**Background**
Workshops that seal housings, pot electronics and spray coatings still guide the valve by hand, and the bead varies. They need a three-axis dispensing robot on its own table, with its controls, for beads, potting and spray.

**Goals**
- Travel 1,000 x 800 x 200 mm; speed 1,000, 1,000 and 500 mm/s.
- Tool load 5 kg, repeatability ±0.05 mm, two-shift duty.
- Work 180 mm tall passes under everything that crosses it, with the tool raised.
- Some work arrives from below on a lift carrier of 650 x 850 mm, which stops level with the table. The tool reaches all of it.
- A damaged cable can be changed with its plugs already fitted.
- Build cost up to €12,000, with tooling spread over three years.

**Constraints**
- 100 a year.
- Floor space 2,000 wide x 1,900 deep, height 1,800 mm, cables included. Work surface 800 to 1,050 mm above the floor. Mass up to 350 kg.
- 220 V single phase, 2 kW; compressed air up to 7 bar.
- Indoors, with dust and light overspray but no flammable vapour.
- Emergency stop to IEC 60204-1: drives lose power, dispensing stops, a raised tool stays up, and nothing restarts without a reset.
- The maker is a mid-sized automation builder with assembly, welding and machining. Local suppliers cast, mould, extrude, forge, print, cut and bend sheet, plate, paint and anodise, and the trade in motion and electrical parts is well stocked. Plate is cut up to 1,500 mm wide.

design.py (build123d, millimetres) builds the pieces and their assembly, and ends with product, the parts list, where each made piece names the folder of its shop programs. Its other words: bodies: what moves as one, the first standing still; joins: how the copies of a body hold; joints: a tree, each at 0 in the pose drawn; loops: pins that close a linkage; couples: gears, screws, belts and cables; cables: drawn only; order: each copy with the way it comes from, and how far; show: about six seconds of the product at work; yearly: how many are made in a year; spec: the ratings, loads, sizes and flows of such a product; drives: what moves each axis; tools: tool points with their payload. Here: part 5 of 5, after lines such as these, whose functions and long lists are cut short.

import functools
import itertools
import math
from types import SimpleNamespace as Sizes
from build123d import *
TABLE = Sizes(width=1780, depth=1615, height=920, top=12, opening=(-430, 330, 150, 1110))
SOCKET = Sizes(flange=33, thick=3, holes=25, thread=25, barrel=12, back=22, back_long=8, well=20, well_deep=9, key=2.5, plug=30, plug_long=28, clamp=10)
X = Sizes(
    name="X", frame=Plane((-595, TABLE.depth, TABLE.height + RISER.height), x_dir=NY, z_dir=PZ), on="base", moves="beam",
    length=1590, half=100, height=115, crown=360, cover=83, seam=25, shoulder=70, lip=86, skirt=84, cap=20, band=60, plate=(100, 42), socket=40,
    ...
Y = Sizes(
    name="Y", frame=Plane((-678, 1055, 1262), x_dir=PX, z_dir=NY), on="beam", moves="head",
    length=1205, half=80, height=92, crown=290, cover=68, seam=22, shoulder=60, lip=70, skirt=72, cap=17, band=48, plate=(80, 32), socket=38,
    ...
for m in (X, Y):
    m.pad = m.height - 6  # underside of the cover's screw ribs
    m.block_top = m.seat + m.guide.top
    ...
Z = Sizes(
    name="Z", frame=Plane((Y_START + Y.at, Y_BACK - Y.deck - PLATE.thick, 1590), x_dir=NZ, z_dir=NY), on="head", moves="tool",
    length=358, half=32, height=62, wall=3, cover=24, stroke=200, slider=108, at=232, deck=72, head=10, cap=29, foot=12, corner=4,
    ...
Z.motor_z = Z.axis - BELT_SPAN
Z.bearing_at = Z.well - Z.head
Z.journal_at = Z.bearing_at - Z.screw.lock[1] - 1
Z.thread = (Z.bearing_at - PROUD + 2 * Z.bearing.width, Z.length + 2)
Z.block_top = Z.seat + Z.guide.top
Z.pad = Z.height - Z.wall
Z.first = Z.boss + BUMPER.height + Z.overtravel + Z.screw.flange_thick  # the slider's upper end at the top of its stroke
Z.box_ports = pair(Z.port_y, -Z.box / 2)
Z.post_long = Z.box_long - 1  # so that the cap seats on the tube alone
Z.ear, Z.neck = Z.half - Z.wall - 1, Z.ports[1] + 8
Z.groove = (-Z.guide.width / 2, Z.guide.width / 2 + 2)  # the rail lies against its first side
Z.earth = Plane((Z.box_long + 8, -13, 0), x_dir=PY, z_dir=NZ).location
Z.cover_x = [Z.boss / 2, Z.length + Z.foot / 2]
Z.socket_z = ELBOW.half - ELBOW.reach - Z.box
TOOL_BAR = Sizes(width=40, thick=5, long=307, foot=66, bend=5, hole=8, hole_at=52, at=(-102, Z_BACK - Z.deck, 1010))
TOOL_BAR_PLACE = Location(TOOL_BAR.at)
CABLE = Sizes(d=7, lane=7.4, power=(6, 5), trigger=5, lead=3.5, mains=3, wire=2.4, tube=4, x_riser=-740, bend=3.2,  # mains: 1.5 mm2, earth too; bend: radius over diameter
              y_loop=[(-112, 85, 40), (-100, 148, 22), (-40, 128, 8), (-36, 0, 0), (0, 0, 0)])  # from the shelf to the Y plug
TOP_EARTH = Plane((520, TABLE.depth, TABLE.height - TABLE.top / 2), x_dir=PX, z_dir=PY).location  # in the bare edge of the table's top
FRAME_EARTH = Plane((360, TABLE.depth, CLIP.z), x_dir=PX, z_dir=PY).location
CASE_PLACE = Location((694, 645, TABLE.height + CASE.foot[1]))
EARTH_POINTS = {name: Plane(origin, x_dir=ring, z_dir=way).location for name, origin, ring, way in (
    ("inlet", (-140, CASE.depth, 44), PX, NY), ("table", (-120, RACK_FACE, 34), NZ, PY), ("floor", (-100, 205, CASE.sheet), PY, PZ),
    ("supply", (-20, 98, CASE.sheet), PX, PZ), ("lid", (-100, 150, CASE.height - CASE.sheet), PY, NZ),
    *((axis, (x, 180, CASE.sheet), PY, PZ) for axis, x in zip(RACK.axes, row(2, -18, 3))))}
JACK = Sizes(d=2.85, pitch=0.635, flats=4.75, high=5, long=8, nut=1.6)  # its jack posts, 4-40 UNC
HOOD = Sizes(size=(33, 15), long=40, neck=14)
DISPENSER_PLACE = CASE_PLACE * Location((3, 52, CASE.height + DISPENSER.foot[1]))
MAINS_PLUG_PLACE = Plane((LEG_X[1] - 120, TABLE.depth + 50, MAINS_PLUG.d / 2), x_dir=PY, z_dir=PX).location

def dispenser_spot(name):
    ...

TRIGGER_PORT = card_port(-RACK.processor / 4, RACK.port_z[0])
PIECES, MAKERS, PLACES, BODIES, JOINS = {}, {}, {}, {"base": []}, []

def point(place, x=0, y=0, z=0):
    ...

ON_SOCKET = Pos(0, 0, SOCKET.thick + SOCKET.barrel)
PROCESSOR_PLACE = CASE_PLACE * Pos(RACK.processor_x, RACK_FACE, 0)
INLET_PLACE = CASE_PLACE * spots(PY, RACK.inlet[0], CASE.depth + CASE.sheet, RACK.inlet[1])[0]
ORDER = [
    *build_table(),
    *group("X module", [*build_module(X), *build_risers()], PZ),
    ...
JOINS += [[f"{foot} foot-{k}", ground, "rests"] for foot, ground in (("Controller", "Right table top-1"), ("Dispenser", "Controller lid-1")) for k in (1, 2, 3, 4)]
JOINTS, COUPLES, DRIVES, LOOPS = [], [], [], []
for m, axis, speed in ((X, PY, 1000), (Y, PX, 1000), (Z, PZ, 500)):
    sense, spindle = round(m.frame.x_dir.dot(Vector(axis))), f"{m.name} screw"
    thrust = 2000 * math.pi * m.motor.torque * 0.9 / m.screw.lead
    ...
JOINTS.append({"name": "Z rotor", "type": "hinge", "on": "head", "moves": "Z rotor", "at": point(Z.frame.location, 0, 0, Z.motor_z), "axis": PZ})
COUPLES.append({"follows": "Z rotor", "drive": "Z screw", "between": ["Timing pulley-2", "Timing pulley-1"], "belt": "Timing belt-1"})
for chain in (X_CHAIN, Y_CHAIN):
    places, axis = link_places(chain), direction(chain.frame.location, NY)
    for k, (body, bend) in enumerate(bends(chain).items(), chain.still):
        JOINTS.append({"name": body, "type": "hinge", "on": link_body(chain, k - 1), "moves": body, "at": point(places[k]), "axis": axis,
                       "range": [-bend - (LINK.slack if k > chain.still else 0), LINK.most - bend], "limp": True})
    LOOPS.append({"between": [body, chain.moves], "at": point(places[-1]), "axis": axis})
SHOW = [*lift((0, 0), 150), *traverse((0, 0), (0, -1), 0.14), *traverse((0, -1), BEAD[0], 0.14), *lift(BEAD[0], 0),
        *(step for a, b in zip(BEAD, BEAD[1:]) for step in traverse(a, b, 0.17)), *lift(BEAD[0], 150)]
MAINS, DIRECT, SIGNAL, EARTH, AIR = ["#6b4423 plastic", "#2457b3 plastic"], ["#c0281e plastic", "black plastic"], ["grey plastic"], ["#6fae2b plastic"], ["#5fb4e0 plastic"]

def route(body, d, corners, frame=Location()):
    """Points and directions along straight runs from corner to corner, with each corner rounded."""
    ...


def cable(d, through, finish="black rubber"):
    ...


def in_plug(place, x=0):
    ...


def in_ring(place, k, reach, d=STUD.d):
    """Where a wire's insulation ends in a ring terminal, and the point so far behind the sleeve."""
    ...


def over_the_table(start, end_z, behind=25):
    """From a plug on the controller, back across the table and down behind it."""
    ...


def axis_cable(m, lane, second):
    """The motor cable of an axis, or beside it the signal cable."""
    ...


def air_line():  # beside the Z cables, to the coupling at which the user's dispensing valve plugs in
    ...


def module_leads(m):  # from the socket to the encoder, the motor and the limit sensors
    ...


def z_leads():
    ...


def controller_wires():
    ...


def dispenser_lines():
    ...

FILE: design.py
def trigger_cable():
    start = Vector(point(PROCESSOR_PLACE * TRIGGER_PORT, 0, 0, JACK.high + HOOD.long - SOCKET.clamp))
    end = Vector(point(DISPENSER_PLACE * dispenser_spot("socket")[0], 0, 0, 14))
    return cable(CABLE.trigger, route("base", CABLE.trigger, [start, start + (0, 40, 0), (end.X, start.Y + 40, end.Z), end]))


def earth_bonds():  # from the controller to the table's top, and on to its frame
    (start, below), (top, beside) = in_ring(CASE_PLACE * EARTH_POINTS["table"], 0, 12), in_ring(TOP_EARTH, 0, 12)
    *lying, _ = over_the_table(below, top.Z, 14)
    strap = [*in_ring(TOP_EARTH, 1, 82), *in_ring(FRAME_EARTH, 0, 12, 8)[::-1]]
    return [cable(CABLE.mains, route("base", CABLE.mains, corners), *EARTH) for corners in ([start, *lying, beside, top], strap)]


def mains_cord():
    end = MAINS_PLUG_PLACE.position
    return cable(CABLE.d, route("base", CABLE.d, [*over_the_table(in_plug(INLET_PLACE * ON_SOCKET), end.Z, end.Y - TABLE.depth), end]), "#b9babd plastic")


def copies(name):
    piece = MAKERS[name]()
    return [place * piece for place in PLACES[name]]


if __name__ == "__main__":
    assembly = Compound(children=[
        *copies("Apron"),  # Apron
        *copies("Bearer plate"),  # Bearer plate
        *copies("Belt cap"),  # Belt cap
        *copies("Bracket back"),  # Bracket back
        *copies("Bracket foot"),  # Bracket foot
        *copies("Carriage plate"),  # Carriage plate
        *copies("Chain bracket"),  # Chain bracket
        *copies("Chain shelf"),  # Chain shelf
        *copies("Chain tray"),  # Chain tray
        *copies("Controller back"),  # Controller back
        *copies("Controller bezel"),  # Controller bezel
        *copies("Controller floor"),  # Controller floor
        *copies("Controller lid"),  # Controller lid
        *copies("Controller side"),  # Controller side
        *copies("Cross member"),  # Cross member
        *copies("Dispenser case"),  # Dispenser case
        *copies("Dispenser chassis"),  # Dispenser chassis
        *copies("Junction box"),  # Junction box
        *copies("Left table top"),  # Left table top
        *copies("Nut strip"),  # Nut strip
        *copies("Panel board"),  # Panel board
        *copies("Rack rail"),  # Rack rail
        *copies("Right table top"),  # Right table top
        *copies("Riser flange"),  # Riser flange
        *copies("Riser tube"),  # Riser tube
        *copies("Side member"),  # Side member
        *copies("Splice plate"),  # Splice plate
        *copies("Table leg"),  # Table leg
        *copies("Tool bar"),  # Tool bar
        *copies("Tool plate"),  # Tool plate
        *copies("Top cross member"),  # Top cross member
        *copies("Vent panel"),  # Vent panel
        *copies("X body"),  # X body
        *copies("X carriage"),  # X carriage
        *copies("X cheek"),  # X cheek
        *copies("X end cap"),  # X end cap
        *copies("X fixed housing"),  # X fixed housing
        *copies("X floating housing"),  # X floating housing
        *copies("X motor cap"),  # X motor cap
        *copies("X motor mount"),  # X motor mount
        *copies("X name plate"),  # X name plate
        *copies("X nut bracket"),  # X nut bracket
        *copies("X retainer"),  # X retainer
        *copies("X side cover"),  # X side cover
        *copies("X top cover"),  # X top cover
        *copies("Y body"),  # Y body
        *copies("Y carriage"),  # Y carriage
        *copies("Y cheek"),  # Y cheek
        *copies("Y end cap"),  # Y end cap
        *copies("Y fixed housing"),  # Y fixed housing
        *copies("Y floating housing"),  # Y floating housing
        *copies("Y motor cap"),  # Y motor cap
        *copies("Y motor mount"),  # Y motor mount
        *copies("Y name plate"),  # Y name plate
        *copies("Y nut bracket"),  # Y nut bracket
        *copies("Y retainer"),  # Y retainer
        *copies("Y side cover"),  # Y side cover
        *copies("Y top cover"),  # Y top cover
        *copies("Z body"),  # Z body
        *copies("Z box post"),  # Z box post
        *copies("Z cable elbow"),  # Z cable elbow
        *copies("Z cover"),  # Z cover
        *copies("Z foot"),  # Z foot
        *copies("Z head"),  # Z head
        *copies("Z motor box"),  # Z motor box
        *copies("Z motor cap"),  # Z motor cap
        *copies("Z motor plate"),  # Z motor plate
        *copies("Z retainer"),  # Z retainer
        *copies("Z slider"),  # Z slider
        *copies("Air coupling"),  # Air coupling
        *copies("Air regulator"),  # Air regulator
        *copies("Bearing 6002 inner ring"),  # Bearing 6002 inner ring
        *copies("Bearing 6002 outer ring"),  # Bearing 6002 outer ring
        *copies("Bearing 6004 inner ring"),  # Bearing 6004 inner ring
        *copies("Bearing 6004 outer ring"),  # Bearing 6004 outer ring
        *copies("Bearing 608 inner ring"),  # Bearing 608 inner ring
        *copies("Bearing 608 outer ring"),  # Bearing 608 outer ring
        *copies("Bearing 7000 inner ring"),  # Bearing 7000 inner ring
        *copies("Bearing 7000 outer ring"),  # Bearing 7000 outer ring
        *copies("Bearing 7002 inner ring"),  # Bearing 7002 inner ring
        *copies("Bearing 7002 outer ring"),  # Bearing 7002 outer ring
        *copies("Bearing 7004 inner ring"),  # Bearing 7004 inner ring
        *copies("Bearing 7004 outer ring"),  # Bearing 7004 outer ring
        *copies("Box standoff"),  # Box standoff
        *copies("Button screw M3x10"),  # Button screw M3x10
        *copies("Button screw M3x4"),  # Button screw M3x4
        *copies("Button screw M3x8"),  # Button screw M3x8
        *copies("Button screw M4x10"),  # Button screw M4x10
        *copies("Button screw M4x12"),  # Button screw M4x12
        *copies("Button screw M4x8"),  # Button screw M4x8
        *copies("Button screw M5x10"),  # Button screw M5x10
        *copies("Button screw M5x12"),  # Button screw M5x12
        *copies("Button screw M5x16"),  # Button screw M5x16
        *copies("Button screw M8x12"),  # Button screw M8x12
        *copies("Button screw M8x16"),  # Button screw M8x16
        *copies("Button screw M8x20"),  # Button screw M8x20
        *copies("Cable clip"),  # Cable clip
        *copies("Cap screw M3x12"),  # Cap screw M3x12
        *copies("Cap screw M3x20"),  # Cap screw M3x20
        *copies("Cap screw M3x25"),  # Cap screw M3x25
        *copies("Cap screw M3x30"),  # Cap screw M3x30
        *copies("Cap screw M3x8"),  # Cap screw M3x8
        *copies("Cap screw M4x10"),  # Cap screw M4x10
        *copies("Cap screw M4x12"),  # Cap screw M4x12
        *copies("Cap screw M4x16"),  # Cap screw M4x16
        *copies("Cap screw M4x20"),  # Cap screw M4x20
        *copies("Cap screw M4x25"),  # Cap screw M4x25
        *copies("Cap screw M5x16"),  # Cap screw M5x16
        *copies("Cap screw M5x20"),  # Cap screw M5x20
        *copies("Cap screw M5x45"),  # Cap screw M5x45
        *copies("Cap screw M6x16"),  # Cap screw M6x16
        *copies("Cap screw M6x20"),  # Cap screw M6x20
        *copies("Cap screw M6x25"),  # Cap screw M6x25
        *copies("Cap screw M6x65"),  # Cap screw M6x65
        *copies("Cap screw M8x20"),  # Cap screw M8x20
        *copies("Cap screw M8x30"),  # Cap screw M8x30
        *copies("Clinch nut M3"),  # Clinch nut M3
        *copies("Clinch nut M4"),  # Clinch nut M4
        *copies("Clinch standoff M3x6"),  # Clinch standoff M3x6
        *copies("Clinch standoff M3x8"),  # Clinch standoff M3x8
        *copies("Contactor"),  # Contactor
        *copies("Controller display"),  # Controller display
        *copies("Controller foot"),  # Controller foot
        *copies("Controller key"),  # Controller key
        *copies("Controller keypad"),  # Controller keypad
        *copies("Corner gusset"),  # Corner gusset
        *copies("Countersunk screw M5x20"),  # Countersunk screw M5x20
        *copies("Countersunk screw M8x25"),  # Countersunk screw M8x25
        *copies("Dispense pressure gauge"),  # Dispense pressure gauge
        *copies("Dispenser foot"),  # Dispenser foot
        *copies("Dispenser trigger socket"),  # Dispenser trigger socket
        *copies("Dowel pin 4x12"),  # Dowel pin 4x12
        *copies("Dowel pin 6x16"),  # Dowel pin 6x16
        *copies("Dowel pin 6x40"),  # Dowel pin 6x40
        *copies("Dowel pin 6x55"),  # Dowel pin 6x55
        *copies("Earth stud"),  # Earth stud
        *copies("Earthing slot nut"),  # Earthing slot nut
        *copies("Emergency stop body"),  # Emergency stop body
        *copies("Emergency stop contacts"),  # Emergency stop contacts
        *copies("Emergency stop head"),  # Emergency stop head
        *copies("Emergency stop nut"),  # Emergency stop nut
        *copies("Fan frame"),  # Fan frame
        *copies("Fan rotor"),  # Fan rotor
        *copies("Flange bolt M8x20"),  # Flange bolt M8x20
        *copies("Flange bolt M8x30"),  # Flange bolt M8x30
        *copies("Jack nut"),  # Jack nut
        *copies("Jack post"),  # Jack post
        *copies("Lead bush"),  # Lead bush
        *copies("Limit sensor"),  # Limit sensor
        *copies("Lock nut M5"),  # Lock nut M5
        *copies("Mains connector"),  # Mains connector
        *copies("Mains filter"),  # Mains filter
        *copies("Mains inlet"),  # Mains inlet
        *copies("Mains plug"),  # Mains plug
        *copies("Mains switch housing"),  # Mains switch housing
        *copies("Mains switch rocker"),  # Mains switch rocker
        *copies("Motion controller"),  # Motion controller
        *copies("Panel nut M12"),  # Panel nut M12
        *copies("Panel nut M30"),  # Panel nut M30
        *copies("Panel nut M40"),  # Panel nut M40
        *copies("Pendant port"),  # Pendant port
        *copies("Power supply"),  # Power supply
        *copies("Power supply terminal cover"),  # Power supply terminal cover
        *copies("Ring terminal M5"),  # Ring terminal M5
        *copies("Ring terminal M8"),  # Ring terminal M8
        *copies("Safety relay"),  # Safety relay
        *copies("Set screw M4x4"),  # Set screw M4x4
        *copies("Slot nut"),  # Slot nut
        *copies("Solenoid valve"),  # Solenoid valve
        *copies("Table foot"),  # Table foot
        *copies("Tapping screw 2.9x9.5"),  # Tapping screw 2.9x9.5
        *copies("Threaded insert"),  # Threaded insert
        *copies("Timer display"),  # Timer display
        *copies("Timer key"),  # Timer key
        *copies("Timer keypad"),  # Timer keypad
        *copies("Timing belt"),  # Timing belt
        *copies("Timing pulley"),  # Timing pulley
        *copies("Toothed washer M5"),  # Toothed washer M5
        *copies("Toothed washer M8"),  # Toothed washer M8
        *copies("Trigger plug"),  # Trigger plug
        *copies("Vacuum control"),  # Vacuum control
        *copies("Washer M3"),  # Washer M3
        *copies("Washer M4"),  # Washer M4
        *copies("X amplifier"),  # X amplifier
        *copies("X ball nut"),  # X ball nut
        *copies("X ball screw"),  # X ball screw
        *copies("X bumper"),  # X bumper
        *copies("X cable plug"),  # X cable plug
        *copies("X chain fixed end"),  # X chain fixed end
        *copies("X chain link"),  # X chain link
        *copies("X chain moving end"),  # X chain moving end
        *copies("X circlip"),  # X circlip
        *copies("X coupling"),  # X coupling
        *copies("X flange socket"),  # X flange socket
        *copies("X guide block"),  # X guide block
        *copies("X lock nut"),  # X lock nut
        *copies("X motor shaft"),  # X motor shaft
        *copies("X rail"),  # X rail
        *copies("X servo motor"),  # X servo motor
        *copies("Y amplifier"),  # Y amplifier
        *copies("Y ball nut"),  # Y ball nut
        *copies("Y ball screw"),  # Y ball screw
        *copies("Y bumper"),  # Y bumper
        *copies("Y cable plug"),  # Y cable plug
        *copies("Y chain fixed end"),  # Y chain fixed end
        *copies("Y chain link"),  # Y chain link
        *copies("Y chain moving end"),  # Y chain moving end
        *copies("Y circlip"),  # Y circlip
        *copies("Y coupling"),  # Y coupling
        *copies("Y flange socket"),  # Y flange socket
        *copies("Y guide block"),  # Y guide block
        *copies("Y lock nut"),  # Y lock nut
        *copies("Y motor shaft"),  # Y motor shaft
        *copies("Y rail"),  # Y rail
        *copies("Y servo motor"),  # Y servo motor
        *copies("Z amplifier"),  # Z amplifier
        *copies("Z ball nut"),  # Z ball nut
        *copies("Z ball screw"),  # Z ball screw
        *copies("Z bumper"),  # Z bumper
        *copies("Z cable plug"),  # Z cable plug
        *copies("Z flange socket"),  # Z flange socket
        *copies("Z guide block"),  # Z guide block
        *copies("Z limit sensor"),  # Z limit sensor
        *copies("Z lock nut"),  # Z lock nut
        *copies("Z motor shaft"),  # Z motor shaft
        *copies("Z rail"),  # Z rail
        *copies("Z servo motor"),  # Z servo motor
    ])

product = {
    "name": "Cantilever gantry dispensing robot",
    "yearly": 100,
    "pieces": PIECES,
    "bodies": BODIES,
    "joins": JOINS,
    "joints": JOINTS,
    "couples": COUPLES,
    "loops": LOOPS,
    "drives": DRIVES,
    "tools": [{"on": "Tool bar-1", "at": point(TOOL_BAR_PLACE, 0, TOOL_BAR.hole_at, 0), "payload_kg": 5}],
    # Supply rails
    #   220 V AC, 9 A, in 1.5 mm2: mains plug, cord, inlet, fused filter, rocker switch; from there to the 24 V supply, and through the contactor to the amplifiers.
    #     Earth, 1.5 mm2, goes from the inlet to a stud in the back and on to the floor; from studs of their own to the lid, the power supply, each amplifier and the table's
    #     top, which has a strap to the frame. Each motor cable's earth core goes to the motor and to a screw in the axis' body. The dispenser has 24 V only.
    #   24 V DC, 4.5 A, of which 2.3 A are used: power supply to the safety relay and the motion controller; from this to the amplifiers' control supply, both panel boards,
    #     the limit sensors and the Z brake.
    #   5 V DC, 0.03 A: the regulator of each panel board, for its processor, RS232 driver, keypad and display. Each amplifier gives its encoder 5 V, 0.1 A.
    # Loads and inputs; the plugs bear 20 A, and each axis has its own keying at both ends of its cables
    #   X motor 800 W, 5 A, 15 A peak: X amplifier, X motor cable along the table's back. Its encoder and two limit sensors: X signal cable.
    #   Y motor 400 W, 2.8 A, 8.4 A peak: Y amplifier, Y motor cable through the X chain. Encoder and sensors: Y signal cable.
    #   Z motor 100 W, 1 A, 3 A peak, and its brake, 0.3 A: Z amplifier and its brake output, Z motor cable through both chains. Encoder and sensors: Z signal cable.
    #   Stop button: its two contacts are the two channels of the safety relay; the loop of a pendant or guard lies in series, by the lead to the motion controller.
    #     The relay's first contact feeds the contactor's coil, in series with the motion controller's drives-on output, which falls at a fault or once a limit trip is braked.
    #     The second is the amplifiers' safe torque off, hard-wired in their bus lead: X and Y brake dynamically, and the Z brake falls. The third feeds the dispenser,
    #     whose valve then shuts. After a stop or a mains failure the relay closes only on the keypad's reset key (output 1 of the controller's panel board),
    #     and only if the contactor's mirror contact shows it open.
    #   Keypad and display: the controller's panel board, by RS232 to the motion controller.
    #   Fans, 3 x 0.15 A: each amplifier's fan output. 50 m3/h come in by bezel, grille and vent panel, and take 115 W out through the amplifiers at a rise of 7 K.
    #   Solenoid valve, 0.08 A: output 1 of the dispenser's panel board, fed and started by the trigger cable from a D-sub port of the motion controller.
    # Air, 7 bar at most: the dispenser's inlet, regulator and gauge, solenoid valve; from there to the front coupling, and by the air line to the coupling on the head.
    "cables": [*(axis_cable(m, lane, second) for lane, m in enumerate((X, Z, Y)) for second in (0, 1)),
               *module_leads(X), *module_leads(Y), *z_leads(), *controller_wires(), *dispenser_lines(), air_line(), trigger_cable(), *earth_bonds(), mains_cord()],
    "order": ORDER,
    "show": SHOW,
    # The power is what the mains supply is sized for: all three motors at their rating, and the losses.
    "spec": {"grams": 307000, "volts": 220, "watts": 2000},
}
